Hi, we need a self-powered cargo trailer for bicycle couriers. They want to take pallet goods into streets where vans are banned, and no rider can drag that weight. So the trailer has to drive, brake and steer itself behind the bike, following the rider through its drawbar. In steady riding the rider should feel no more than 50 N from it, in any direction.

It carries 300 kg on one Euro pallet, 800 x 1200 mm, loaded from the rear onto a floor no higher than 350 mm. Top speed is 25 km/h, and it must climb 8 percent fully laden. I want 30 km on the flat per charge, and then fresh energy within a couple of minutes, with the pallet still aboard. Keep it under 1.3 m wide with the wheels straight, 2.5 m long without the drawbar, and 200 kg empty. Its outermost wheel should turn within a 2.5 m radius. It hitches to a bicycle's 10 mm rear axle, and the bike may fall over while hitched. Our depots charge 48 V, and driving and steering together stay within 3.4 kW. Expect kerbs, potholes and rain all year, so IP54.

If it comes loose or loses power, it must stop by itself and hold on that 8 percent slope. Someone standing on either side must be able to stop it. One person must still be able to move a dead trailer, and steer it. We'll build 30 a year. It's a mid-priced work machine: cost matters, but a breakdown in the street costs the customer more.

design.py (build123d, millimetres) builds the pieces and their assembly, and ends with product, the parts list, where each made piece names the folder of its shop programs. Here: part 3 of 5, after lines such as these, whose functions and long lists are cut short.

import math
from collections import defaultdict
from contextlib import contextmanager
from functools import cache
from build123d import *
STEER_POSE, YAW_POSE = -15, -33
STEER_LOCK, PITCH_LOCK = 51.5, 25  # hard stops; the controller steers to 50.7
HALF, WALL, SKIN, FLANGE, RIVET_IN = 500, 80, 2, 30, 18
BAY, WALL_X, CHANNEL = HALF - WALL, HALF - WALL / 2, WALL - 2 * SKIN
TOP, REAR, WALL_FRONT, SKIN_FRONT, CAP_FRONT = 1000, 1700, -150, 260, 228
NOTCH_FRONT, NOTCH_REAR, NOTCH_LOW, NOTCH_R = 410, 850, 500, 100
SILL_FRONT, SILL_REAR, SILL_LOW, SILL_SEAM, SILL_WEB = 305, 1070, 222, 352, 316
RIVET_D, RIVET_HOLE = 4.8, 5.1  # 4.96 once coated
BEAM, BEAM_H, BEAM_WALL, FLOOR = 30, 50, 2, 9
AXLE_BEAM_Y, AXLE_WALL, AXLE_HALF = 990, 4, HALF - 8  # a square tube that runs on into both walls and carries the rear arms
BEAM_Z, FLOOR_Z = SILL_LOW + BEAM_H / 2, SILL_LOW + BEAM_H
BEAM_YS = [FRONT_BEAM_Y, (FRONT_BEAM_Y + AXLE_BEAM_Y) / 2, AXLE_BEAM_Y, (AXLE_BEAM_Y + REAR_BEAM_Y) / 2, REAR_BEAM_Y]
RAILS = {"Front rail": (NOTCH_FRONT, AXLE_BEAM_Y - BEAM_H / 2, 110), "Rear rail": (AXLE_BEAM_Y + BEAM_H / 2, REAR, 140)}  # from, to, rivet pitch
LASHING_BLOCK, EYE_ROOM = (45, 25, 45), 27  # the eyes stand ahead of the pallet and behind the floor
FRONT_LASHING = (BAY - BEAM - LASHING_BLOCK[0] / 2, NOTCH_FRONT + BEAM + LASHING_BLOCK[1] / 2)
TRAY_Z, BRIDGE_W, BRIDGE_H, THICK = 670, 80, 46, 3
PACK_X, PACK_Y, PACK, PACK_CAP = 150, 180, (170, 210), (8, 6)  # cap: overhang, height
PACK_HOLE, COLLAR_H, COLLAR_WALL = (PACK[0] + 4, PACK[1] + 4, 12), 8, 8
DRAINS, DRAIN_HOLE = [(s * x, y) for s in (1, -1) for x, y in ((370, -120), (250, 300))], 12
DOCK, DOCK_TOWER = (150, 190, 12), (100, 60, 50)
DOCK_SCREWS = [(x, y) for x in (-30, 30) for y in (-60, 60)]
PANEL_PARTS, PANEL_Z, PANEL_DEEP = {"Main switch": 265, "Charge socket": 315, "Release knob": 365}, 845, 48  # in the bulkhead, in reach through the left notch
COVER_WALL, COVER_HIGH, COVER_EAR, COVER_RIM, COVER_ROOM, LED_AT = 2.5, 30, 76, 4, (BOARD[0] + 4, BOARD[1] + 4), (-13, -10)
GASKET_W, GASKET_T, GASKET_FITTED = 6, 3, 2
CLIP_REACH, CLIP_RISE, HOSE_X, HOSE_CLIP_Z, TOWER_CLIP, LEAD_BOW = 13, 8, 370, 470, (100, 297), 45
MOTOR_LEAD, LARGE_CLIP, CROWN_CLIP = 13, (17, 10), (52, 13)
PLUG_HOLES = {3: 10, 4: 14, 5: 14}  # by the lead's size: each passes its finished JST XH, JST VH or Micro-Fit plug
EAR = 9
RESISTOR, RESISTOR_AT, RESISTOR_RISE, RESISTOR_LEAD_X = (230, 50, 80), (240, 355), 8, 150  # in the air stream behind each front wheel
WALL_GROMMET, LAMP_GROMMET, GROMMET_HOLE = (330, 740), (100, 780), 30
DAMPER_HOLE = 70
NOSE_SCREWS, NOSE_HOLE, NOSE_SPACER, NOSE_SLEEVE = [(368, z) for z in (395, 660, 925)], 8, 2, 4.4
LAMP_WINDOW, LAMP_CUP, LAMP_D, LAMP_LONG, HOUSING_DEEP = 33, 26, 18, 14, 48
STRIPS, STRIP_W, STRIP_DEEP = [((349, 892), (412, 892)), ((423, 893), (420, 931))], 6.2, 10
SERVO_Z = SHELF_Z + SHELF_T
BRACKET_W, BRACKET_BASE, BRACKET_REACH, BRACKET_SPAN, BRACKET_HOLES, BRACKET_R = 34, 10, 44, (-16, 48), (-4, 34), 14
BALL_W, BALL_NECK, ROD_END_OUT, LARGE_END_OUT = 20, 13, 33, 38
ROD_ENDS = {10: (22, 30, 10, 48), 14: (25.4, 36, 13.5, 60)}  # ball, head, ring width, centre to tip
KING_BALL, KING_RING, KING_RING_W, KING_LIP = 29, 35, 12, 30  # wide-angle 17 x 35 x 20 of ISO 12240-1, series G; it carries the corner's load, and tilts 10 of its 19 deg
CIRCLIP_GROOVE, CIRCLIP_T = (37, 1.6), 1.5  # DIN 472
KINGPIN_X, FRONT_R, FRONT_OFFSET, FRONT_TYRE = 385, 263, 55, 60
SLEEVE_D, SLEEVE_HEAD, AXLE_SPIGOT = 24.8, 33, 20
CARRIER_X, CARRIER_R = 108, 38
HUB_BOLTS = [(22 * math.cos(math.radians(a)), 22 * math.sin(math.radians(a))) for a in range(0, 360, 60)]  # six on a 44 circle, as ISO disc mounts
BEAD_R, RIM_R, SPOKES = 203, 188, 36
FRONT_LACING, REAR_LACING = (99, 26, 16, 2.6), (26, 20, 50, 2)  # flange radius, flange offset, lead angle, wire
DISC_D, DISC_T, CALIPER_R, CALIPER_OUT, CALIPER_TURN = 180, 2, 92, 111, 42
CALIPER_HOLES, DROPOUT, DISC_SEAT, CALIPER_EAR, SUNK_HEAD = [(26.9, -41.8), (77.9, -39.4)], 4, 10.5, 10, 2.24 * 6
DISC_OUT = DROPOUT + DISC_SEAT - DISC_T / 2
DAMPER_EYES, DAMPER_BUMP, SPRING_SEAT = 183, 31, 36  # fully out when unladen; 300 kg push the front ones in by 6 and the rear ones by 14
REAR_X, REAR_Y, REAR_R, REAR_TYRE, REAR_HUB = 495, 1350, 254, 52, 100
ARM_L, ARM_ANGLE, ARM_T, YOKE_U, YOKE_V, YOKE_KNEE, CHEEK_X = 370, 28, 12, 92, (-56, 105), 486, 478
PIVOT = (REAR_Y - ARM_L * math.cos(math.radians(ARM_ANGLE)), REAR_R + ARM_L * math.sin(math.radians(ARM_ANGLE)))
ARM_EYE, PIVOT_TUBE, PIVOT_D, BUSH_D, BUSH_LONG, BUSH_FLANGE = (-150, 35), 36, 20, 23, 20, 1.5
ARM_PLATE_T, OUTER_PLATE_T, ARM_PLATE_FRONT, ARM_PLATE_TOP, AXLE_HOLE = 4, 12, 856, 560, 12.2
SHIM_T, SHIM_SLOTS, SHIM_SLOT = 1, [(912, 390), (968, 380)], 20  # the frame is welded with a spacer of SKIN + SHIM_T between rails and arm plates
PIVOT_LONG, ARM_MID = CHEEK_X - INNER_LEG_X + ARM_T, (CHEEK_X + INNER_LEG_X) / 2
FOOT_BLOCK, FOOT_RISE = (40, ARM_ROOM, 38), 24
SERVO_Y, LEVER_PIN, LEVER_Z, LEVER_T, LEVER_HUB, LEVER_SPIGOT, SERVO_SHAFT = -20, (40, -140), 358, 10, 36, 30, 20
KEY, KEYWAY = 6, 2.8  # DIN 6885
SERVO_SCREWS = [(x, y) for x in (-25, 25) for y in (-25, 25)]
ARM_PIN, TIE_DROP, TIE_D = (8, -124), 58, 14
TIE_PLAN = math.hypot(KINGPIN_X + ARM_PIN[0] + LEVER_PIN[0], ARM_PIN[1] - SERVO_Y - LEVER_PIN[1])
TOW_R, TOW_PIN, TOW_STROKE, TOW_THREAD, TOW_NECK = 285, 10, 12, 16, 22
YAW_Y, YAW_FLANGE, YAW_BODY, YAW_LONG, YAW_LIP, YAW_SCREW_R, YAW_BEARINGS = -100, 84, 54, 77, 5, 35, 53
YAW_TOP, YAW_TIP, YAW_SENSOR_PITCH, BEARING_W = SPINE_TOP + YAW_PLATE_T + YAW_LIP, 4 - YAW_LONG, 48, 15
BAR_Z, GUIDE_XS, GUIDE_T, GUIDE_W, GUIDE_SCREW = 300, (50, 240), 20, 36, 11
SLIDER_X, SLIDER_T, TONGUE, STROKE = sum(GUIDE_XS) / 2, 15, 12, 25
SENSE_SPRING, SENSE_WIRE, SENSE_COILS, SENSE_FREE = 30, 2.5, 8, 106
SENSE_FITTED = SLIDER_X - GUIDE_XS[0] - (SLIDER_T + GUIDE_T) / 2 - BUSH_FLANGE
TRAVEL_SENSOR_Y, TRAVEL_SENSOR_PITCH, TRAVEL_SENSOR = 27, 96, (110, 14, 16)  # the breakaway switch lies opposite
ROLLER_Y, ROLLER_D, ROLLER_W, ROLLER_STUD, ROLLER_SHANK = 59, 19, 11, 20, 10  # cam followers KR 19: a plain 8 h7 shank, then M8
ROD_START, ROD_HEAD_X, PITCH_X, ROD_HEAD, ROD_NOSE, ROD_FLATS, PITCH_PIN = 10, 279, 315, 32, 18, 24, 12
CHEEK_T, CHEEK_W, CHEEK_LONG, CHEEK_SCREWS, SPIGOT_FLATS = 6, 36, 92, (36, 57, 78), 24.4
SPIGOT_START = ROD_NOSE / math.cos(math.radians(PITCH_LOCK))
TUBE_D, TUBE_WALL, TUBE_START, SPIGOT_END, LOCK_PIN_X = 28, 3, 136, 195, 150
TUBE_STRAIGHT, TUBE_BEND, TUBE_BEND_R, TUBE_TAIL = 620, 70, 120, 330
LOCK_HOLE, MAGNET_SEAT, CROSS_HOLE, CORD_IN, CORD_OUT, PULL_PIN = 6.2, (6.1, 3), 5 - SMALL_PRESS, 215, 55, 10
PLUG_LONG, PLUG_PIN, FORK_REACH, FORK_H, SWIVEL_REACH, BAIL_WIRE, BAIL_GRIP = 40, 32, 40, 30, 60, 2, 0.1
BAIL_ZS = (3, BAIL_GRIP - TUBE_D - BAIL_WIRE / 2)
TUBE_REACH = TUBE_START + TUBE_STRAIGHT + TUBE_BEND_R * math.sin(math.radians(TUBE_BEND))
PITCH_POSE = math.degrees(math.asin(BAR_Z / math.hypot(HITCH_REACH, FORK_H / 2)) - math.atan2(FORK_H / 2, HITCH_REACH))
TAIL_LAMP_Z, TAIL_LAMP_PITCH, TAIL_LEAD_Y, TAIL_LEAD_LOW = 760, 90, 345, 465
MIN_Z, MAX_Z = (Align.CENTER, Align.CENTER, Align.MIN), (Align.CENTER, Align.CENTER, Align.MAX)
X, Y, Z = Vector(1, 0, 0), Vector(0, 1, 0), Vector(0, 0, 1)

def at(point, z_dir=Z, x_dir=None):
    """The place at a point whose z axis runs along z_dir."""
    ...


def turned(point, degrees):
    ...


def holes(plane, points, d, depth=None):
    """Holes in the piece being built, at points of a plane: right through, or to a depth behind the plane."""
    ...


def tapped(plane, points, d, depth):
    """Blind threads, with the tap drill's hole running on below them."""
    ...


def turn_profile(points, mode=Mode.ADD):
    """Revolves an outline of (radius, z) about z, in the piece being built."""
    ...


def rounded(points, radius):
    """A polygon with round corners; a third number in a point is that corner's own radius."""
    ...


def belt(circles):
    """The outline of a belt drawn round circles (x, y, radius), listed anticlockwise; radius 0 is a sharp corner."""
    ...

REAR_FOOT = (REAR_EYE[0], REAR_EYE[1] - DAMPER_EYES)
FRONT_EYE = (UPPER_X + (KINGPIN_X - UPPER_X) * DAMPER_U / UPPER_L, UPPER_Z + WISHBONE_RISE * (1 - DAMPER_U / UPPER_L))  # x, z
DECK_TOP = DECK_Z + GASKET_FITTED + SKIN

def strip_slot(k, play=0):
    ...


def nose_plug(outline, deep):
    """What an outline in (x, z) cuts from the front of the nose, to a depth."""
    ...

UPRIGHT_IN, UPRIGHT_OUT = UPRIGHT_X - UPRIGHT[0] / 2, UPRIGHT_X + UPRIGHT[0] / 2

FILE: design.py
@cache
def make_sensing_spring():
    with BuildPart() as spring:
        Cylinder(SENSE_SPRING / 2, SENSE_FITTED, align=MIN_Z)
        holes(Plane.XY, [(0, 0)], SENSE_SPRING - 2 * SENSE_WIRE)
    return spring.part


@cache
def make_clevis_cheek():
    outline = belt([(0, 0, CHEEK_W / 2), (CHEEK_LONG - 4, 4 - CHEEK_W / 2, 4), (CHEEK_LONG - 4, CHEEK_W / 2 - 4, 4)])
    with BuildPart() as cheek:
        extrude(outline, CHEEK_T / 2, both=True)
        holes(Plane.XY, [(0, 0)], PITCH_PIN)
        holes(Plane.XY, [(x, 0) for x in CHEEK_SCREWS], 6.6)
    return cheek.part


PITCH_GRIP = SPIGOT_FLATS + 2 * CHEEK_T
PITCH_SHOULDER = PITCH_GRIP + 0.3  # longer than the clevis is wide: the nut tightens on it, and the hinge stays free


@cache
def make_pitch_pin():
    r, end = PITCH_PIN / 2 - 0.025, -PITCH_SHOULDER
    with BuildPart() as pin:
        turn_profile([(0, 5), (11, 5), (12, 4), (12, 0), (r, 0), (r, end + 0.3), (r - 0.3, end), (4, end), (4, end - 14), (3.2, end - 14.8), (0, end - 14.8)])
    return pin.part


@cache
def make_spigot():
    """Along x, from the pitch pin. Its rear end is a ridge, whose two faces lie flat on the rod's nose at the ends of the pitch."""
    eaves = SPIGOT_START + CHEEK_W * math.tan(math.radians(PITCH_LOCK))
    waste = Plane.XZ * rounded([(SPIGOT_START, 0), (eaves, CHEEK_W), (0, CHEEK_W), (0, -CHEEK_W), (eaves, -CHEEK_W)], 0)
    head, r, tip = CHEEK_W / 2 - 0.5, TUBE_D / 2, TUBE_D / 2 - TUBE_WALL - 0.15
    with BuildPart() as spigot:
        with BuildSketch():
            Polygon((ROD_NOSE, 0), (SPIGOT_END, 0), (SPIGOT_END, tip - 1.5), (SPIGOT_END - 1.5, tip), (TUBE_START, tip), (TUBE_START, r), (CHEEK_LONG + 4, r), (CHEEK_LONG + 4, head), (ROD_NOSE, head), align=None)
        revolve(axis=Axis.X)
        with Locations(*[(0, d * (SPIGOT_FLATS / 2 + 5), 0) for d in (-1, 1)]):
            Box(CHEEK_LONG + 5, 10, 2 * CHEEK_W, align=(Align.MIN, Align.CENTER, Align.CENTER), mode=Mode.SUBTRACT)
        extrude(waste, CHEEK_W, both=True, mode=Mode.SUBTRACT)
        holes(Plane.XZ, [(x, 0) for x in CHEEK_SCREWS], 6)
        holes(Plane.XY, [(LOCK_PIN_X, 0)], LOCK_HOLE)
    return spigot.part


TUBE_END = Pos(TUBE_REACH, TUBE_BEND_R * (1 - math.cos(math.radians(TUBE_BEND)))) * Rot(0, 0, TUBE_BEND) * Pos(TUBE_TAIL, 0)


@cache
def make_drawbar():
    """Along x, from the pitch pin; it bends round the bicycle's rear wheel."""
    with BuildPart() as bar:
        with BuildLine():
            straight = Line((TUBE_START, 0), (TUBE_START + TUBE_STRAIGHT, 0))
            bend = JernArc(straight @ 1, X, TUBE_BEND_R, TUBE_BEND)
            Line(bend @ 1, TUBE_END.position)
        with BuildSketch(Plane.YZ.offset(TUBE_START)):
            Circle(TUBE_D / 2)
            Circle(TUBE_D / 2 - TUBE_WALL, mode=Mode.SUBTRACT)
        sweep()
        holes(Plane.XY, [(LOCK_PIN_X, 0)], LOCK_HOLE)
        holes(Plane(TUBE_END), [(-PLUG_PIN, 0)], CROSS_HOLE)
        holes(Plane.XY, [(CORD_IN, 0)], LOCK_HOLE, TUBE_D)  # the breakaway cord runs inside
        holes(Plane(TUBE_END).offset(TUBE_D), [(-CORD_OUT, 0)], LOCK_HOLE, TUBE_D)
    return bar.part


# ================================================================ Bought pieces
CAP_HEAD, CAP_KEY = {3: 5.5, 4: 7, 5: 8.5, 6: 10, 8: 13, 10: 16, 12: 18}, {3: 2.5, 4: 3, 5: 4, 6: 5, 8: 6, 10: 8, 12: 10}
SPANNER, HEX_HEAD, NUT = {6: 10, 8: 13, 10: 16, 12: 18}, {6: 4, 8: 5.3, 10: 6.4}, {6: (5.2, 7), 8: (6.8, 9.2), 10: (8.4, 11.4), 12: (10.8, 14.4)}


def hexagon(flats, z, high, mode=Mode.ADD):
    corners = [(*turned((flats / math.sqrt(3), 0), a), z) for a in range(0, 360, 60)]
    extrude(Face(Wire.make_polygon(corners)), high, dir=Z, mode=mode)


def shank(d, long):
    return [(d / 2, 0), (d / 2, 0.6 - long), (d / 2 - 0.6, -long), (0, -long)]


@cache
def make_cap_screw(d, long):
    r = CAP_HEAD[d] / 2
    with BuildPart() as screw:
        turn_profile([(0, d), (r - d / 10, d), (r, 0.9 * d), (r, 0), *shank(d, long)])
        hexagon(CAP_KEY[d], 0.45 * d, d, Mode.SUBTRACT)
    return screw.part


@cache
def make_button_screw(d, long):
    (r, key), high = {5: (4.75, 3), 6: (5.25, 4), 10: (8.75, 6), 12: (10.5, 8)}[d], 0.55 * d
    with BuildPart() as screw:
        turn_profile([(0, high), (0.45 * r, high), (0.9 * r, 0.4 * high), (r, 0.15 * high), (r, 0), *shank(d, long)])
        hexagon(key, 0.3 * high, d, Mode.SUBTRACT)
    return screw.part


@cache
def make_sunk_screw(long):
    """M6; the top of its head lies at z = 0."""
    with BuildPart() as screw:
        turn_profile([(0, 0), (SUNK_HEAD / 2, 0), (3, 3 - SUNK_HEAD / 2), *shank(6, long)[1:]])
        hexagon(4, -2.5, 5, Mode.SUBTRACT)
    return screw.part


@cache
def make_hex_bolt(d, long):
    with BuildPart() as bolt:
        turn_profile([(0, 0), *shank(d, long)])
        hexagon(SPANNER[d], 0, HEX_HEAD[d])
    return bolt.part


@cache
def make_floor_screw():
    with BuildPart() as screw:
        turn_profile([(0, 3.98), (3.05, 3.98), (4.55, 2.3), (4.55, 0), (2.4, 0), (2.4, -15.16), (0.5, -19), (0, -19)])
        with Locations((0, 0, 4), Pos(0, 0, 4) * Rot(0, 0, 90)):
            Box(4.6, 1, 4.4, mode=Mode.SUBTRACT)
    return screw.part


@cache
def make_nut(d):
    high, over_all = NUT[d]
    with BuildPart() as nut:
        hexagon(SPANNER[d], 0, high)
        turn_profile([(0, high), (0.47 * SPANNER[d], high), (0.4 * SPANNER[d], over_all), (0, over_all)])
        holes(Plane.XY, [(0, 0)], d)
    return nut.part


@cache
def make_thin_nut(d, flats, high):
    with BuildPart() as nut:
        hexagon(flats, 0, high)
        holes(Plane.XY, [(0, 0)], d)
    return nut.part


@cache
def make_ring(bore, outside, high):
    """Washers, bearing rings, standoffs, pins and magnets, standing on z = 0."""
    with BuildPart() as ring:
        turn_profile([(bore / 2, 0), (outside / 2, 0), (outside / 2, high), (bore / 2, high)])
    return ring.part


@cache
def make_clinch_nut(d):
    neck, body, high = {5: (3.2, 4.35, 2), 6: (4.35, 5.5, 4)}[d]
    with BuildPart() as nut:
        turn_profile([(d / 2, -0.9), (neck, -0.9), (neck, 0), (body, 0), (body, high), (d / 2, high)])
    return nut.part


@cache
def make_rivet(grip):
    """A blind rivet as set; its head bears on z = 0."""
    r = RIVET_D / 2
    with BuildPart() as rivet:
        turn_profile([(0, 1.4), (2.6, 1.4), (4.75, 0.3), (4.75, 0), (r, 0), (r, -grip), (3.5, -grip), (3.5, -grip - 1.5), (r, -grip - 3.5), (0, -grip - 3.5)])
    return rivet.part


@cache
def make_grommet(sheet):
    r = GROMMET_HOLE / 2
    with BuildPart() as grommet:
        turn_profile([(12, -2), (r + 0.5, -2), (r + 1, 0), (r, 0), (r, sheet), (r + 3, sheet), (r + 3, sheet + 2), (12, sheet + 2)])
    return grommet.part


@cache
def make_lead_seal(d):
    """Slit, so that it goes round a lead that has its plug on. Its flange bears on z = 0, and its hole squeezes it."""
    r, hole = d / 2, PLUG_HOLES[d] / 2
    neck, barb, rim = 1.09 * hole, 1.12 * hole, hole + 1.3
    with BuildPart() as seal:
        turn_profile([(r, 1), (rim, 1), (rim, 0), (neck, 0), (neck, -COVER_WALL), (barb, -COVER_WALL), (hole - 0.7, -COVER_WALL - 2), (r, -COVER_WALL - 2)])
    return seal.part


@cache
def make_deck_gasket():
    """Foam tape round the bay's rim."""
    wide, long = 2 * (BAY - 2 * SKIN), NOTCH_FRONT - WALL_FRONT - 5 * SKIN
    with BuildPart() as gasket:
        with BuildSketch():
            Rectangle(wide, long)
            Rectangle(wide - 2 * GASKET_W, long - 2 * GASKET_W, mode=Mode.SUBTRACT)
        extrude(amount=GASKET_T)
    return gasket.part


@cache
def make_gaiter():
    """It stands on the tray round a front damper's hole, and its neck is stretched by 6 % over the damper's body."""
    r, neck = DAMPER_HOLE / 2, round(FRONT_EYE[1] + DAMPER_EYES - SPRING_SEAT + 6 - TRAY_Z - SKIN)
    with BuildPart() as gaiter:
        turn_profile([(r, 0), (r + 6, 0), (r + 6, 2), (r + 2, 2), (29, neck + 2), (13.2, neck + 2), (13.2, neck), (27, neck)])
    return gaiter.part


@cache
def make_nose_sleeve():
    """Takes the screw's force past the plastic; its flange bears on z = 0."""
    with BuildPart() as sleeve:
        turn_profile([(3.2, 1), (7, 1), (7, 0), (3.8, 0), (3.8, -NOSE_SLEEVE), (3.2, -NOSE_SLEEVE)])
    return sleeve.part


@cache
def make_bush(long):
    """Sold oversize, for an H7 seat."""
    r = (BUSH_D + 0.05) / 2
    with BuildPart() as bush:
        turn_profile([(10.02, BUSH_FLANGE), (15, BUSH_FLANGE), (15, 0), (r, 0), (r, BUSH_FLANGE - long), (10.02, BUSH_FLANGE - long)])
    return bush.part


@cache
def make_rod_end(d):
    """Its shank points along +x."""
    ball, head, ring, long = ROD_ENDS[d]
    with BuildPart() as end:
        Cylinder(head / 2, ring)
        Cylinder(d / 2 - 0.01, long, rotation=(0, 90, 0), align=MIN_Z)
        Sphere(ball / 2 + 0.02, mode=Mode.SUBTRACT)
    return end.part


@cache
def make_ball(d):
    """The ball of a rod end or a spherical bearing, with its bushes for an M10 bolt."""
    size, wide, neck = {10: (ROD_ENDS[10][0], 17.6, BALL_NECK), 14: (ROD_ENDS[14][0], 19, 16), 17: (KING_BALL, BALL_W, 16)}[d]
    with BuildPart() as ball:
        Sphere(size / 2)
        Cylinder(BALL_W, wide, mode=Mode.INTERSECT)
        Cylinder(neck / 2, BALL_W)
        holes(Plane.XY, [(0, 0)], 10.05)
    return ball.part


@cache
def make_king_ring():
    with BuildPart() as ring:
        Cylinder(KING_RING / 2, KING_RING_W)
        Sphere(KING_BALL / 2 + 0.02, mode=Mode.SUBTRACT)
    return ring.part


@cache
def make_circlip():
    """As it lies in its groove; without its lugs."""
    with BuildPart() as clip:
        with BuildSketch():
            Circle(CIRCLIP_GROOVE[0] / 2)
            Circle(CIRCLIP_GROOVE[0] / 2 - 3.4, mode=Mode.SUBTRACT)
            Rectangle(KING_RING, 8, align=(Align.MIN, Align.CENTER), mode=Mode.SUBTRACT)
        extrude(amount=CIRCLIP_T)
    return clip.part


@cache
def make_tow_plunger():
    """Its hexagon bears on z = 0; the ends of its bore stop the pin."""
    r, pin = TOW_THREAD / 2, TOW_PIN / 2 + 0.02
    with BuildPart() as plunger:
        hexagon(19, 0, 6)
        with Locations((0, 0, -TOW_NECK)):
            Cylinder(r, TOW_NECK + 12, align=MIN_Z)
        turn_profile([(0, -TOW_NECK), (pin, -TOW_NECK), (pin, 2 - TOW_STROKE), (6.52, 2 - TOW_STROKE), (6.52, 8), (3.05, 8), (3.05, 12), (0, 12)], Mode.SUBTRACT)
    return plunger.part


@cache
def make_tow_pin():
    """Pulled up, and turned into its rest."""
    r, knob = TOW_PIN / 2, 12.5 + TOW_STROKE
    with BuildPart() as pin:
        turn_profile([(0, -TOW_NECK), (r - 1, -TOW_NECK), (r, 1.5 - TOW_NECK), (r, 2), (6.5, 2), (6.5, 8), (3, 8), (3, knob), (9, knob), (9, knob + 11), (15.5, knob + 16), (15.5, knob + 20), (10, knob + 24), (0, knob + 24)])
    return pin.part


@cache
def make_drain():
    """A duckbill that buttons into the tray from above; its flange bears on z = 0."""
    r = DRAIN_HOLE / 2
    with BuildPart() as drain:
        turn_profile([(r - 2, 0.8), (r + 2.5, 0.8), (r + 2.5, 0), (r, 0), (r, -SKIN), (r + 0.8, -SKIN), (r - 0.5, -SKIN - 3), (2, -18), (0.5, -18), (r - 2, -SKIN - 3)])
    return drain.part


@cache
def make_brake_resistor():
    """A finned case along x, which two feet hold off the sheet."""
    long, wide, high = RESISTOR
    with BuildPart() as resistor:
        with BuildSketch(Plane.YZ):
            with Locations((0, RESISTOR_RISE + high / 2)):
                Rectangle(wide, high)
                with GridLocations(wide, 10, 2, 7):
                    Rectangle(12, 6, mode=Mode.SUBTRACT)
        extrude(amount=long / 2, both=True)
        for s in (1, -1):
            with Locations((s * (long / 2 - SKIN / 2), 0, 0)):
                Box(SKIN, wide, RESISTOR_RISE, align=MIN_Z)
            with Locations((s * (long / 2 + EAR - 1), 0, 0)):
                Box(2 * EAR - 2, wide, SKIN, align=MIN_Z)
        holes(Plane.XY, [(s * (long / 2 + EAR), 0) for s in (1, -1)], 5.5)
    return resistor.part


@cache
def make_bearing_cone():
    """With its rollers; its broad face is z = 0."""
    with BuildPart() as cone:
        turn_profile([(10, 0), (17, 0), (14, -BEARING_W), (10, -BEARING_W)])
    return cone.part


@cache
def make_bearing_cup():
    with BuildPart() as cup:
        turn_profile([(17.05, 0), (21, 0), (21, -BEARING_W), (14.05, -BEARING_W)])
    return cup.part


@cache
def make_roller_stud():
    """Its collar bears on z = 0."""
    top = ROLLER_W + 1.2
    with BuildPart() as stud:
        turn_profile([(0, top), (7.5, top), (7.5, top - 0.5), (5, top - 0.5), (5, 0.5), (7.5, 0.5), (7.5, 0), *shank(8, ROLLER_STUD)])
        hexagon(4, top - 4, 5, Mode.SUBTRACT)
    return stud.part


def lacing(flange_r, offset, lead, _):
    """Each spoke's place: z runs from its seat in the rim to the hub."""
    spots = []
    for k in range(SPOKES):
        side, way, angle = (-1) ** k, (-1) ** (k // 2), 360 * k / SPOKES
        seat, hub = Vector(*turned((RIM_R + 4, 0), angle), 2 * side), Vector(*turned((flange_r, 0), angle + way * lead), side * (offset + 2 * way))
        spots.append(at(seat, hub - seat))
    return spots


@cache
def make_spoke(laced):
    # Straight, without its elbow
    flange_r, offset, lead, wire = laced
    long = round(math.hypot(math.dist((RIM_R + 4, 0), turned((flange_r, 0), lead)), offset - 2))
    with BuildPart() as spoke:
        turn_profile([(0, 0), (wire, 0), (wire, 16), (wire / 2, 17), (wire / 2, long), (0, long)])
    return spoke.part


def spoke_holes(laced):
    add([make_spoke(laced).moved(spot) for spot in lacing(*laced)], mode=Mode.SUBTRACT)


def rim(tyre, laced):
    half = tyre / 2 - 11
    side = [(RIM_R, 7), (RIM_R + 8, half + 2), (BEAD_R + 3, half + 2), (BEAD_R + 3, half), (BEAD_R, half)]
    make_spoke(laced)
    with BuildPart() as part:
        turn_profile(side + [(r, -z) for r, z in side[::-1]])
        with Locations(at((*turned((RIM_R + 1, 0), 180 / SPOKES), 0), (*turned((-1, 0), 180 / SPOKES), 0))):  # the tube's valve
            Cylinder(3, 18, align=MIN_Z)
            with Locations((0, 0, 18)):
                Cylinder(4, 10, align=MIN_Z)
        spoke_holes(laced)
    return part.part


@cache
def make_front_rim():
    return rim(FRONT_TYRE, FRONT_LACING)


@cache
def make_rear_rim():
    return rim(REAR_TYRE, REAR_LACING)


def tyre(radius, wide, blocks, deep, crown=False):
    """Two grooves run round it; slots part its shoulders, and with crown its middle rib too, into blocks."""
    middle, half = radius - wide / 2, wide / 2 - 11
    with BuildPart() as part:
        with BuildSketch(Plane.XZ):
            for inset, mode in ((0, Mode.ADD), (6, Mode.SUBTRACT)):
                with Locations((middle, 0)):
                    Circle(wide / 2 - inset, mode=mode)
                    Rectangle(middle - BEAD_R + 1 + inset, 2 * (half - inset), align=(Align.MAX, Align.CENTER), mode=mode)
            with Locations((BEAD_R - 0.2, 0)):  # the beads grip the rim
                Rectangle(wide, wide, align=(Align.MAX, Align.CENTER), mode=Mode.SUBTRACT)
            with Locations((middle, 0)), PolarLocations(wide / 2, 2, -16, 64):
                Rectangle(2 * deep, 2.5, mode=Mode.SUBTRACT)
        revolve(axis=Axis.Z)
        with Locations(*[Rot(0, 0, 360 * (k + 0.25 + side / 5) / blocks) * Pos(middle, 0, 0) * Rot(0, 38 * side, 0) * Pos(wide / 2 - deep - 1, 0, 0) for k in range(blocks) for side in (1, -1)]):
            Box(10, 4, wide / 2.4, align=(Align.MIN, Align.CENTER, Align.CENTER), mode=Mode.SUBTRACT)
        if crown:
            with PolarLocations(radius - deep + 0.5, blocks, 270 / blocks):
                Box(10, 4, wide / 3.5, align=(Align.MIN, Align.CENTER, Align.CENTER), mode=Mode.SUBTRACT)
    return part.part


@cache
def make_front_tyre():
    return tyre(FRONT_R, FRONT_TYRE, 60, 3, crown=True)


@cache
def make_rear_tyre():
    return tyre(REAR_R, REAR_TYRE, 40, 1)


FRONT_DISC_Z, REAR_DISC_Z = -FRONT_OFFSET + DISC_T / 2, DISC_SEAT - REAR_HUB / 2  # the faces that the discs lie on
MOTOR_IN, MOTOR_OUT = UPRIGHT_OUT - 3 - FRONT_OFFSET, CARRIER_X - FRONT_OFFSET


@cache
def make_motor_stator():
    """Axle, motor, gear and torque flange; z points outboard."""
    spigot = AXLE_SPIGOT / 2 - 0.03
    with BuildPart() as stator:
        turn_profile([(0, MOTOR_IN), (spigot, MOTOR_IN), (spigot, MOTOR_IN + 8), (12.5, MOTOR_IN + 8), (12.5, -28.8), (18, -28.8), (18, -3), (58, -3), (58, -22), (83, -22), (83, 22), (58, 22), (58, 3), (18, 3),
                      (18, 28.8), (12.5, 28.8), (12.5, 37), (31, 37), (31, MOTOR_OUT), (0, MOTOR_OUT)])
        tapped(Plane.XY.offset(MOTOR_OUT), HUB_BOLTS, 6, 12)
        tapped(Plane.XY.offset(MOTOR_OUT), [(0, 0)], 10, 16)
        holes(Plane((0, 0, MOTOR_IN), z_dir=-Z), [(0, 0)], 12, 26)
    return stator.part


@cache
def make_motor_rotor():
    make_spoke(FRONT_LACING)
    with BuildPart() as rotor:
        turn_profile([(12.55, FRONT_DISC_Z - 1.5), (16.9, FRONT_DISC_Z - 1.5), (16.9, FRONT_DISC_Z), (28, FRONT_DISC_Z), (28, -35), (92, -35), (95, -31), (104, -31), (104, -21), (95, -21), (95, 21), (104, 21), (104, 31), (95, 31),
                      (92, 34), (72, 34), (70, 35.5), (58, 35.5), (57, 34.5), (56, 35.5), (12.55, 35.5), (12.55, 29), (84, 29), (84, -29), (12.55, -29)])
        with Locations((0, 0, 31)), PolarLocations(92, 9, 5):  # the cover's lugs, with their screws' heads
            Cylinder(5, 3, align=MIN_Z)
            Cylinder(3.5, 6, align=MIN_Z)
        tapped(Plane((0, 0, FRONT_DISC_Z), x_dir=X, z_dir=-Z), HUB_BOLTS, 5, 10)
        spoke_holes(FRONT_LACING)
    return rotor.part


@cache
def make_hub_axle():
    end, collar = REAR_HUB / 2, REAR_DISC_Z - 1.7
    with BuildPart() as axle:
        turn_profile([(6.05, -end), (10.5, -end), (10.5, collar), (8.5, collar), (8.5, 34), (10.5, 34), (10.5, end), (6.05, end)])
    return axle.part


@cache
def make_hub_shell():
    make_spoke(REAR_LACING)
    with BuildPart() as shell:
        turn_profile([(8.55, REAR_DISC_Z - 1.5), (16.9, REAR_DISC_Z - 1.5), (16.9, REAR_DISC_Z), (28, REAR_DISC_Z), (28, -29), (20, -27), (31, -25), (31, -15), (15, -12), (15, 12), (31, 15), (31, 25), (17, 27), (17, 33.8), (8.55, 33.8)])
        holes(Plane((0, 0, REAR_DISC_Z), x_dir=X, z_dir=-Z), HUB_BOLTS, 5, 9)
        spoke_holes(REAR_LACING)
    return shell.part


@cache
def make_disc():
    with BuildPart() as disc:
        with BuildSketch():
            Circle(DISC_D / 2)
            Circle(17, mode=Mode.SUBTRACT)
            with PolarLocations(51, 6, 30):
                Circle(20, mode=Mode.SUBTRACT)
            with PolarLocations(82, 18):
                Circle(3, mode=Mode.SUBTRACT)
        extrude(amount=-DISC_T)
        holes(Plane.XY, HUB_BOLTS, 5.3)
    return disc.part


@cache
def make_caliper(side):
    """About the wheel's axis, standing on its mount at z = 0."""
    near, far = CALIPER_HOLES
    ears = belt([(*near, 8), (*far, 8), (CALIPER_R, -16, 10)])
    with BuildPart() as caliper:
        with BuildSketch():
            with Locations((CALIPER_R, 0)):
                RectangleRounded(2 * (CALIPER_OUT - CALIPER_R), 52, 10)
        extrude(amount=28)
        extrude(ears, CALIPER_EAR, dir=Z)
        with Locations((0, 0, DISC_OUT)):
            Cylinder(DISC_D / 2 + 2, DISC_T + 0.6, mode=Mode.SUBTRACT)
        holes(Plane.XY, CALIPER_HOLES, 6)
    return caliper.part if side > 0 else mirror(caliper.part, Plane.XZ)


PISTON_Z = 96


def damper_eye(z):
    with Locations((0, 0, z)):
        Cylinder(11, BALL_W, rotation=(90, 0, 0))
    holes(Plane.XZ, [(0, z)], 10.05)


@cache
def make_damper_body():
    """From its eye along z; the ends of its bore stop the piston."""
    low, high = PISTON_Z - DAMPER_BUMP, PISTON_Z + 6
    with BuildPart() as body:
        turn_profile([(0, 8), (7, 8), (7, 20), (14, 27), (14, SPRING_SEAT - 4), (24, SPRING_SEAT - 4), (24, SPRING_SEAT), (14, SPRING_SEAT), (14, high + 4), (5.05, high + 4), (5.05, high), (11.05, high), (11.05, low), (0, low)])
        damper_eye(0)
    return body.part


@cache
def make_damper_rod():
    seat = DAMPER_EYES - SPRING_SEAT
    with BuildPart() as rod:
        turn_profile([(0, PISTON_Z), (11, PISTON_Z), (11, PISTON_Z + 6), (5, PISTON_Z + 6), (5, seat), (24, seat), (24, seat + 4), (7, seat + 8), (7, DAMPER_EYES - 8), (0, DAMPER_EYES - 8)])
        damper_eye(DAMPER_EYES)
    return rod.part


SERVO_TIP, SERVO_LONG, SERVO_BOX = LEVER_Z + 3 - SERVO_Z, 225, 160


@cache
def make_servo():
    """Planetary gear, motor, encoder and brake in line, and the driver's box behind them; its flange is z = 0."""
    with BuildPart() as servo:
        turn_profile([(13.05, -THICK), (25, -THICK), (25, 0), (42, 0), (42, 85), (38, 85), (38, 175), (34, 178), (34, SERVO_LONG), (0, SERVO_LONG), (0, 30), (13.05, 30)])
        tapped(Plane((0, 0, 0), x_dir=X, z_dir=-Z), SERVO_SCREWS, 6, 12)
        with Locations((0, 49, SERVO_BOX)):
            Box(34, 34, 30, align=MAX_Z)
    return servo.part


KEY_Z, KEY_LONG = SERVO_TIP + 14, 45


@cache
def make_servo_output():
    with BuildPart() as output:
        turn_profile([(0, 29.9), (13, 29.9), (13, -THICK - 2), (SERVO_SHAFT / 2 - 0.01, -THICK - 2), (SERVO_SHAFT / 2 - 0.01, SERVO_TIP + 0.5), (SERVO_SHAFT / 2 - 0.5, SERVO_TIP), (0, SERVO_TIP)])
        tapped(Plane((0, 0, SERVO_TIP), z_dir=-Z), [(0, 0)], 8, 19)
        with Locations((SERVO_SHAFT / 2 - 3.5, 0, KEY_Z)):
            Box(KEY, KEY, KEY_LONG, align=(Align.MIN, Align.CENTER, Align.MIN), mode=Mode.SUBTRACT)
    return output.part


@cache
def make_key():
    with BuildPart() as key:
        Box(KEY, KEY, KEY_LONG, align=(Align.MIN, Align.CENTER, Align.MIN))
    return key.part


@cache
def make_unit(long, wide, high, fins=0):
    """A cased unit with two mounting ears along y and a socket on top."""
    with BuildPart() as unit:
        with BuildSketch():
            RectangleRounded(wide, long, 4)
        extrude(amount=high - 8)
        with BuildSketch():
            SlotCenterToCenter(long + 2 * EAR, 16, rotation=90)
        extrude(amount=3)
        with Locations((0, 12 - long / 2, high - 8)):
            Box(wide * 0.7, 16, 8, align=MIN_Z)
        if fins:
            with Locations((0, 12, high - 8)), GridLocations((wide - 10) / (fins - 1), 0, fins, 1):
                Box(2, long - 34, 8, align=MIN_Z)
        holes(Plane.XY, [(0, d * (long / 2 + EAR)) for d in (-1, 1)], 5.5)
    return unit.part


@cache
def make_dock():
    with BuildPart() as dock:
        with BuildSketch():
            RectangleRounded(*DOCK[:2], 6)
        extrude(amount=DOCK[2])
        with Locations((0, 0, DOCK[2])):
            Box(*DOCK_TOWER, align=MIN_Z)  # contacts and catch
        holes(Plane((0, 0, 0), x_dir=X, z_dir=-Z), DOCK_SCREWS, 5, 10)
    return dock.part


@cache
def make_pack():
    """Its cap seals on the deck's collar, and has the grip and the key lock."""
    (over, high), seat = PACK_CAP, DECK_TOP + COLLAR_H - TRAY_Z - SKIN
    with BuildPart() as pack:
        with BuildSketch(Plane.XY.offset(DOCK[2])):
            RectangleRounded(*PACK, 10)
        extrude(amount=seat - DOCK[2])
        with BuildSketch(Plane.XY.offset(seat)):
            RectangleRounded(PACK[0] + 2 * over, PACK[1] + 2 * over, 10 + over)
        extrude(amount=high)
        with Locations((0, 0, DOCK[2])):
            Box(*[size + 0.4 for size in DOCK_TOWER], align=MIN_Z, mode=Mode.SUBTRACT)
        with Locations(*[(0, y, seat + high) for y in (-26, 26)]):
            Box(110, 30, 35, align=MAX_Z, mode=Mode.SUBTRACT)
        with Locations((0, 0, seat + high - 12)):
            Box(110, 30, 23, align=MAX_Z, mode=Mode.SUBTRACT)
        holes(Plane.XY.offset(seat + high), [(0, PACK[1] / 2 - 25)], 19, 2)
    return pack.part


@cache
def make_panel_part(r, high):
    """For a 22 mm panel hole; its flange bears on z = 0."""
    with BuildPart() as part:
        turn_profile([(0, -PANEL_DEEP), (10.5, -PANEL_DEEP), (10.5, -14), (11, -14), (11, 0), (14.5, 0), (14.5, 3), (r, 4), (r, high), (0, high)])
    return part.part


@cache
def make_stop_button():
    with BuildPart() as button:
        turn_profile([(0, 19), (14, 19), (14.5, 27), (20, 29), (20, 34), (15, 36.5), (0, 38)])
    return button.part


@cache
def make_lamp():
    """Its bezel bears on z = 0."""
    r = LAMP_D / 2
    with BuildPart() as lamp:
        turn_profile([(0, -LAMP_LONG), (r, -LAMP_LONG), (r, 0), (r + 1.5, 0), (r + 1.5, 2), (r - 1, 3), (r - 4, 5.2), (0, 6)])
    return lamp.part


@cache
def make_light_strip(k, side):
    strip = nose_plug(strip_slot(k, 0.2), STRIP_DEEP)
    return strip if side > 0 else mirror(strip, Plane.YZ)


@cache
def make_tail_lamp():
    with BuildPart() as lamp:
        with BuildSketch():
            SlotCenterToCenter(TAIL_LAMP_PITCH - 16, 40, rotation=90)
        extrude(amount=SKIN)
        with BuildSketch():
            SlotOverall(TAIL_LAMP_PITCH - 24, 36, rotation=90)
        extrude(amount=12)
        holes(Plane.XY, [(0, d * TAIL_LAMP_PITCH / 2) for d in (-1, 1)], 5.5)
    return lamp.part


@cache
def make_clip(d):
    """A P-clip that stands on z = 0; what it holds runs along y."""
    reach, rise, hole = (*LARGE_CLIP, 6.4) if d == MOTOR_LEAD else (CLIP_REACH, CLIP_RISE, RIVET_HOLE)
    with BuildPart() as clip:
        with BuildSketch(Plane.XZ):
            with Locations((reach, 0)):
                Rectangle(reach + 6, SKIN, align=(Align.MAX, Align.MIN))
            with Locations((reach, rise)):
                Circle(rise - 1)
                Circle(d / 2 + 0.1, mode=Mode.SUBTRACT)
        extrude(amount=6, both=True)
        holes(Plane.XY, [(0, 0)], hole)
    return clip.part


@cache
def make_light_pipe():
    with BuildPart() as pipe:
        turn_profile([(0, 1), (2.3, 1), (2.3, 0), (1.5, 0), (1.5, -22), (0, -22)])
    return pipe.part


@cache
def make_eye_bolt():
    """DIN 580 M10; its collar bears on z = 0."""
    with BuildPart() as bolt:
        turn_profile([(0, 8), (8, 8), (12.5, 4), (12.5, 0), *shank(10, 17)])
        with Locations((0, 0, 23)):
            Torus(17.5, 5, rotation=(90, 0, 0))
    return bolt.part


@cache
def make_angle_sensor():
    with BuildPart() as sensor:
        turn_profile([(0, 0), (27, 0), (27, 3), (17, 3), (17, 14), (0, 14)])
        holes(Plane.XY, [(d * YAW_SENSOR_PITCH / 2, 0) for d in (-1, 1)], 3.4)
    return sensor.part


@cache
def make_travel_sensor():
    with BuildPart() as sensor:
        Box(*TRAVEL_SENSOR, align=MIN_Z)
        holes(Plane.XY, [(d * TRAVEL_SENSOR_PITCH / 2, 0) for d in (-1, 1)], 4.5)
    return sensor.part


@cache
def make_breakaway_switch():
    """The cord pulls the pin out of its front end."""
    with BuildPart() as switch:
        add(make_travel_sensor())
        with Locations((TRAVEL_SENSOR[0] / 2, 0, TRAVEL_SENSOR[2] / 2)):
            Cylinder(4, PULL_PIN, rotation=(0, 90, 0), align=MIN_Z)
    return switch.part


@cache
def make_lock_pin():
    """Its head bears on z = 0."""
    tip = -TUBE_D - 9
    with BuildPart() as pin:
        turn_profile([(0, 6), (5, 6), (5, 0), (3, 0), (3, tip + 1), (2, tip), (0, tip)])
        holes(Plane.XZ, [(0, z) for z in BAIL_ZS], BAIL_WIRE)
    return pin.part


@cache
def make_bail():
    """It springs round the tube, into the lock pin's head and tip."""
    (high, low), out = BAIL_ZS, (TUBE_D + BAIL_WIRE) / 2 - BAIL_GRIP
    with BuildPart() as bail:
        with BuildLine(Plane.YZ):
            FilletPolyline((-6, high), (out, high), (out, low), (-6, low), radius=9)
        with BuildSketch(Plane.XZ.offset(6)):
            with Locations((0, high)):
                Circle(BAIL_WIRE / 2)
        sweep()
    return bail.part


# The coupling turns about three axes, so that the bicycle can steer, climb and lie down
@cache
def make_coupling_fork():
    """Along x, from the tube's end."""
    half = TUBE_D / 2
    outline = belt([(0, -half, 0), (FORK_REACH, 0, half), (0, half, 0)])
    with BuildPart() as fork:
        extrude(outline, FORK_H / 2, both=True)
        with Locations((10, 0, 0)):
            Box(2 * FORK_REACH, 2 * TUBE_D, TONGUE + 0.2, align=(Align.MIN, Align.CENTER, Align.CENTER), mode=Mode.SUBTRACT)
        with Locations((FORK_REACH, 0, 0)):
            Cylinder(5, FORK_H)
        Cylinder(half - TUBE_WALL - 0.15, PLUG_LONG, rotation=(0, 90, 0), align=MAX_Z)
        holes(Plane.XY, [(-PLUG_PIN, 0)], CROSS_HOLE)
    return fork.part


def spindle(play=0):
    """The swivel's journal and its head, along x."""
    with Locations((22, 0, 0)):
        Cylinder(6 + play, 14, rotation=(0, 90, 0), align=MIN_Z, mode=Mode.SUBTRACT if play else Mode.ADD)
    with Locations((38, 0, 0)):
        Cylinder(8 + play, 4 + 2 * play, rotation=(0, 90, 0), mode=Mode.SUBTRACT if play else Mode.ADD)


@cache
def make_coupling_knuckle():
    outline = belt([(0, 0, 12), (24, -8, 0), (24, 8, 0)])
    with BuildPart() as knuckle:
        extrude(outline, TONGUE / 2, both=True)
        spindle()
        holes(Plane.XY, [(0, 0)], 10.1)
    return knuckle.part


@cache
def make_coupling_swivel():
    outline = Plane.XZ * belt([(44, -9, 0), (SWIVEL_REACH, 0, 10), (44, 9, 0)])
    with BuildPart() as swivel:
        with Locations((24.1, 0, 0)):
            Cylinder(11, 21, rotation=(0, 90, 0), align=MIN_Z)
        extrude(outline, TONGUE / 2, both=True)
        spindle(0.05)
        holes(Plane.XZ, [(SWIVEL_REACH, 0)], 8.1)
    return swivel.part


@cache
def make_axle_bracket():
    """About its pin; the long cheek goes under the nut of the bicycle's 10 mm rear axle."""
    gap, t = TONGUE / 2 + 0.1, 4
    with BuildPart() as bracket:
        with BuildSketch():
            Polygon((-10, -gap - t), (62, -gap - t), (62, -gap), (24, -gap), (24, gap + t), (-10, gap + t), (-10, gap), (18, gap), (18, -gap), (-10, -gap), align=None)
        extrude(amount=11, both=True)
        holes(Plane.XZ, [(0, 0)], 8.1)
        holes(Plane.XZ, [(48, 0)], 10.2)
    return bracket.part


@cache
def make_hitch_pin():
    """A ball lock pin; its head bears on z = 0."""
    with BuildPart() as pin:
        turn_profile([(0, 18), (3, 18), (3, 15), (9, 15), (9, 12), (6, 10), (6, 0), (4, 0), (4, -20.6), (4.7, -21.6), (4, -23), (4, -26), (3, -27), (0, -27)])
    return pin.part


# ================================================================ Assembly, in the order of the work
# Every screw that has no nylon-insert nut takes a medium thread locker.
places, bodies, joins, order = defaultdict(list), defaultdict(list, frame=[]), [], []
joints, loops, stops, springs, cables = [], [], [], [], []
open_steps = [order]

SIDES = {1: "left", -1: "right"}


def copies(piece, spots, body="frame"):
    """Places copies of a piece on a body, and gives their names."""
    names = []
    for spot in spots if isinstance(spots, list) else [spots]:
        places[piece].append(spot)
        names.append(f"{piece}-{len(places[piece])}")
    bodies[body] += names
    return names


def step(names, way=None, travel=100):
    """One step of the order; way is the side that it comes from, or its moves from its place outward."""
    how = {"path": [tuple(move) for move in way]} if isinstance(way, list) else {"from": tuple(way), "travel": travel} if way else {}
    open_steps[-1].append({"put": list(names), **how})


def put(piece, spots, body="frame", way=None, travel=100):
    """Places copies, and puts them in as one step."""
    names = copies(piece, spots, body)
    step(names, way, travel)
    return names if isinstance(spots, list) else names[0]


def axis_of(spot, local=Z):
    return (spot * Pos(local)).position - spot.position


def drive_in(piece, spots, body="frame", travel=30):
    """Screws, nuts and rivets, which all come along their own axis."""
    return put(piece, spots, body, axis_of(spots[0] if isinstance(spots, list) else spots), travel)


@contextmanager
def group(name, way, travel=100):
    """What is built aside, and then put in as one."""
    open_steps.append([])
    yield
    steps = open_steps.pop()
    open_steps[-1].append({"group": name, "steps": steps})
    step(["@" + name], way, travel)


def join(how, one, *others):
    joins.extend([one, other, how] for other in others)


def joint(name, kind, on, spot, axis, **more):
    joints.append({"name": name, "type": kind, "on": on, "moves": name, "at": tuple(spot), "axis": tuple(axis), **more})


def wall_rivets(s, x, points, grip, way):
    """Rivets whose heads lie at x on side s, and face outward (way 1) or inward (-1)."""
    return drive_in(f"Rivet grip {grip}", [at((s * x, y, z), X * s * way) for y, z in points], travel=15)


def clinch(d, sheet, spots, body="frame"):
    join("press", sheet, *drive_in(f"Clinch nut M{d}", spots, body, 10))  # the sheet flows into the nut's undercut


def wall_bolts(s, x, points, grip, long, way=None):
    """M6 bolts whose heads lie at x on side s, and their nuts inboard; way: how those get there."""
    drive_in(f"Bolt M6x{long}", [at((s * x, y, z), X * s, Y) for y, z in points])
    put("Nut M6", [at((s * (x - grip), y, z), -X * s, Y) for y, z in points], way=way or -X * s, travel=15)


def flipped(s):
    """Turns a flat piece over for the right side."""
    return Rot(0, 90 - 90 * s, 0)


def reversed_(s):
    return Rot(0, 0, 90 - 90 * s)


def rod_end(spot, body, ball_body, ball_spot=None, d=10):
    """Screws a rod end with its lock nut into what lies along spot's x axis."""
    piece, out = ("Rod end", ROD_END_OUT) if d == 10 else ("Large rod end", LARGE_END_OUT)
    with group(f"{piece} {len(places[piece]) + 1}".lower(), -axis_of(spot, X), 2 * d):
        pair = copies(piece, spot, body) + copies(f"{piece} ball", ball_spot or spot, ball_body)
        step(pair)
        put(f"Lock nut M{d}", spot * at((out, 0, 0), -X, Y), body, axis_of(spot, X), 2.5 * d)
    return pair[0]


def cross_bolt(spot, grip, long, body="frame", room=20):
    """A bolt and nut along spot's z axis, through grip."""
    drive_in(f"Screw M10x{long}", spot * Pos(0, 0, grip / 2), body, long + 2)
    drive_in("Nut M10", spot * at((0, 0, -grip / 2), -Z, X), body, room)


def bracket(spot, wall):
    """A pivot bracket, bolted through a wall, or into the spine block or struts if there is none."""
    drive_in("Pivot bracket", spot)
    drive_in("Screw M8x25", [spot * Pos(x, 0, BRACKET_BASE) for x in BRACKET_HOLES])
    if wall:
        drive_in("Nut M8", [spot * at((x, 0, -wall), -Z, X) for x in BRACKET_HOLES], travel=15)


def kingpin_angle(s, lever):
    """How far the wheel on side s steers when the lever stands at an angle."""
    x, y = turned((-LEVER_PIN[0], LEVER_PIN[1]), s * lever)
    dx, dy, arm = x - KINGPIN_X, y + SERVO_Y, math.hypot(*ARM_PIN)
    reach = math.hypot(dx, dy)
    angle = math.degrees(math.atan2(dy, dx) + math.acos((arm**2 + reach**2 - TIE_PLAN**2) / (2 * arm * reach)) - math.atan2(ARM_PIN[1], ARM_PIN[0]))
    return s * ((angle + 180) % 360 - 180)


LEVER = Pos(0, SERVO_Y, 0) * Rot(0, 0, STEER_POSE)
KING = {s: Pos(s * KINGPIN_X, 0, 0) * Rot(0, 0, kingpin_angle(s, STEER_POSE)) for s in SIDES}
SWING = Pos(0, YAW_Y, 0) * Rot(0, 0, YAW_POSE - 90)
BAR = SWING * Pos(PITCH_X, 0, BAR_Z) * Rot(0, PITCH_POSE, 0)
KNUCKLE = BAR * TUBE_END * Pos(FORK_REACH, 0, 0) * Rot(0, 0, 90 - TUBE_BEND)
ARM = at((0, *PIVOT), X, (0, *turned((1, 0), -ARM_ANGLE)))


def point(frame, x, y, z):
    return (frame * Pos(x, y, z)).position


def build_floor_frame():
    """One TIG weldment. The rear pivots' holes are bored through it afterwards, in line, and its rivet holes are drilled through those of the sheets."""
    rails = lambda name: [put(name, Pos(s * (BAY - BEAM / 2), sum(RAILS[name][:2]) / 2, BEAM_Z) * reversed_(s), way=X * s) for s in SIDES]
    front = put("Front beam", Pos(0, BEAM_YS[0], BEAM_Z))
    front_rails = rails("Front rail")
    axle = put("Axle beam", Pos(0, AXLE_BEAM_Y, BEAM_Z), way=Y)
    rear_rails = rails("Rear rail")
    first, *rest = put("Cross beam", [Pos(0, y, BEAM_Z) for y in BEAM_YS[1:] if y != AXLE_BEAM_Y], way=Z)
    for s, front_rail, rear_rail in zip(SIDES, front_rails, rear_rails):
        join("weld", front_rail, front, first, axle)
        join("weld", rear_rail, axle, *rest)
        front_eye, rear_eye = lashing_points(s)
        join("weld", drive_in("Lashing block", front_eye, travel=60), front, front_rail)
        join("weld", drive_in("Lashing block", rear_eye, travel=60), rear_rail)
        inner = put("Arm plate", Pos(s * (BAY + SKIN + SHIM_T + ARM_PLATE_T / 2), 0, 0), way=Z)
        block = put("Foot block", at((s * ARM_MID, REAR_FOOT[0], REAR_FOOT[1] - FOOT_RISE), Z, -Y * s), way=X * s)
        outer = put("Outer arm plate", Pos(s * (HALF - SKIN - OUTER_PLATE_T / 2), 0, 0), way=X * s)
        for plate in (inner, outer):
            join("weld", plate, axle, block)
    for y, wall in ((BEAM_YS[1], BEAM_WALL), (AXLE_BEAM_Y, AXLE_WALL)):
        clips = [at((s * (HOSE_X - CLIP_REACH), y, SILL_LOW), -Z, X * s) for s in SIDES]
        drive_in("Hose clip", clips)
        drive_in(f"Rivet grip {SKIN + wall}", [clip * Pos(0, 0, SKIN) for clip in clips], travel=15)


def lashing_points(s):
    """At the front rail's inner corner, and in the rear rail's end."""
    return at((s * FRONT_LASHING[0], FRONT_LASHING[1], FLOOR_Z), Z, X), at((s * (BAY - BEAM / 2), REAR, SILL_LOW + BEAM_WALL + LASHING_BLOCK[0] / 2), Y, Z)
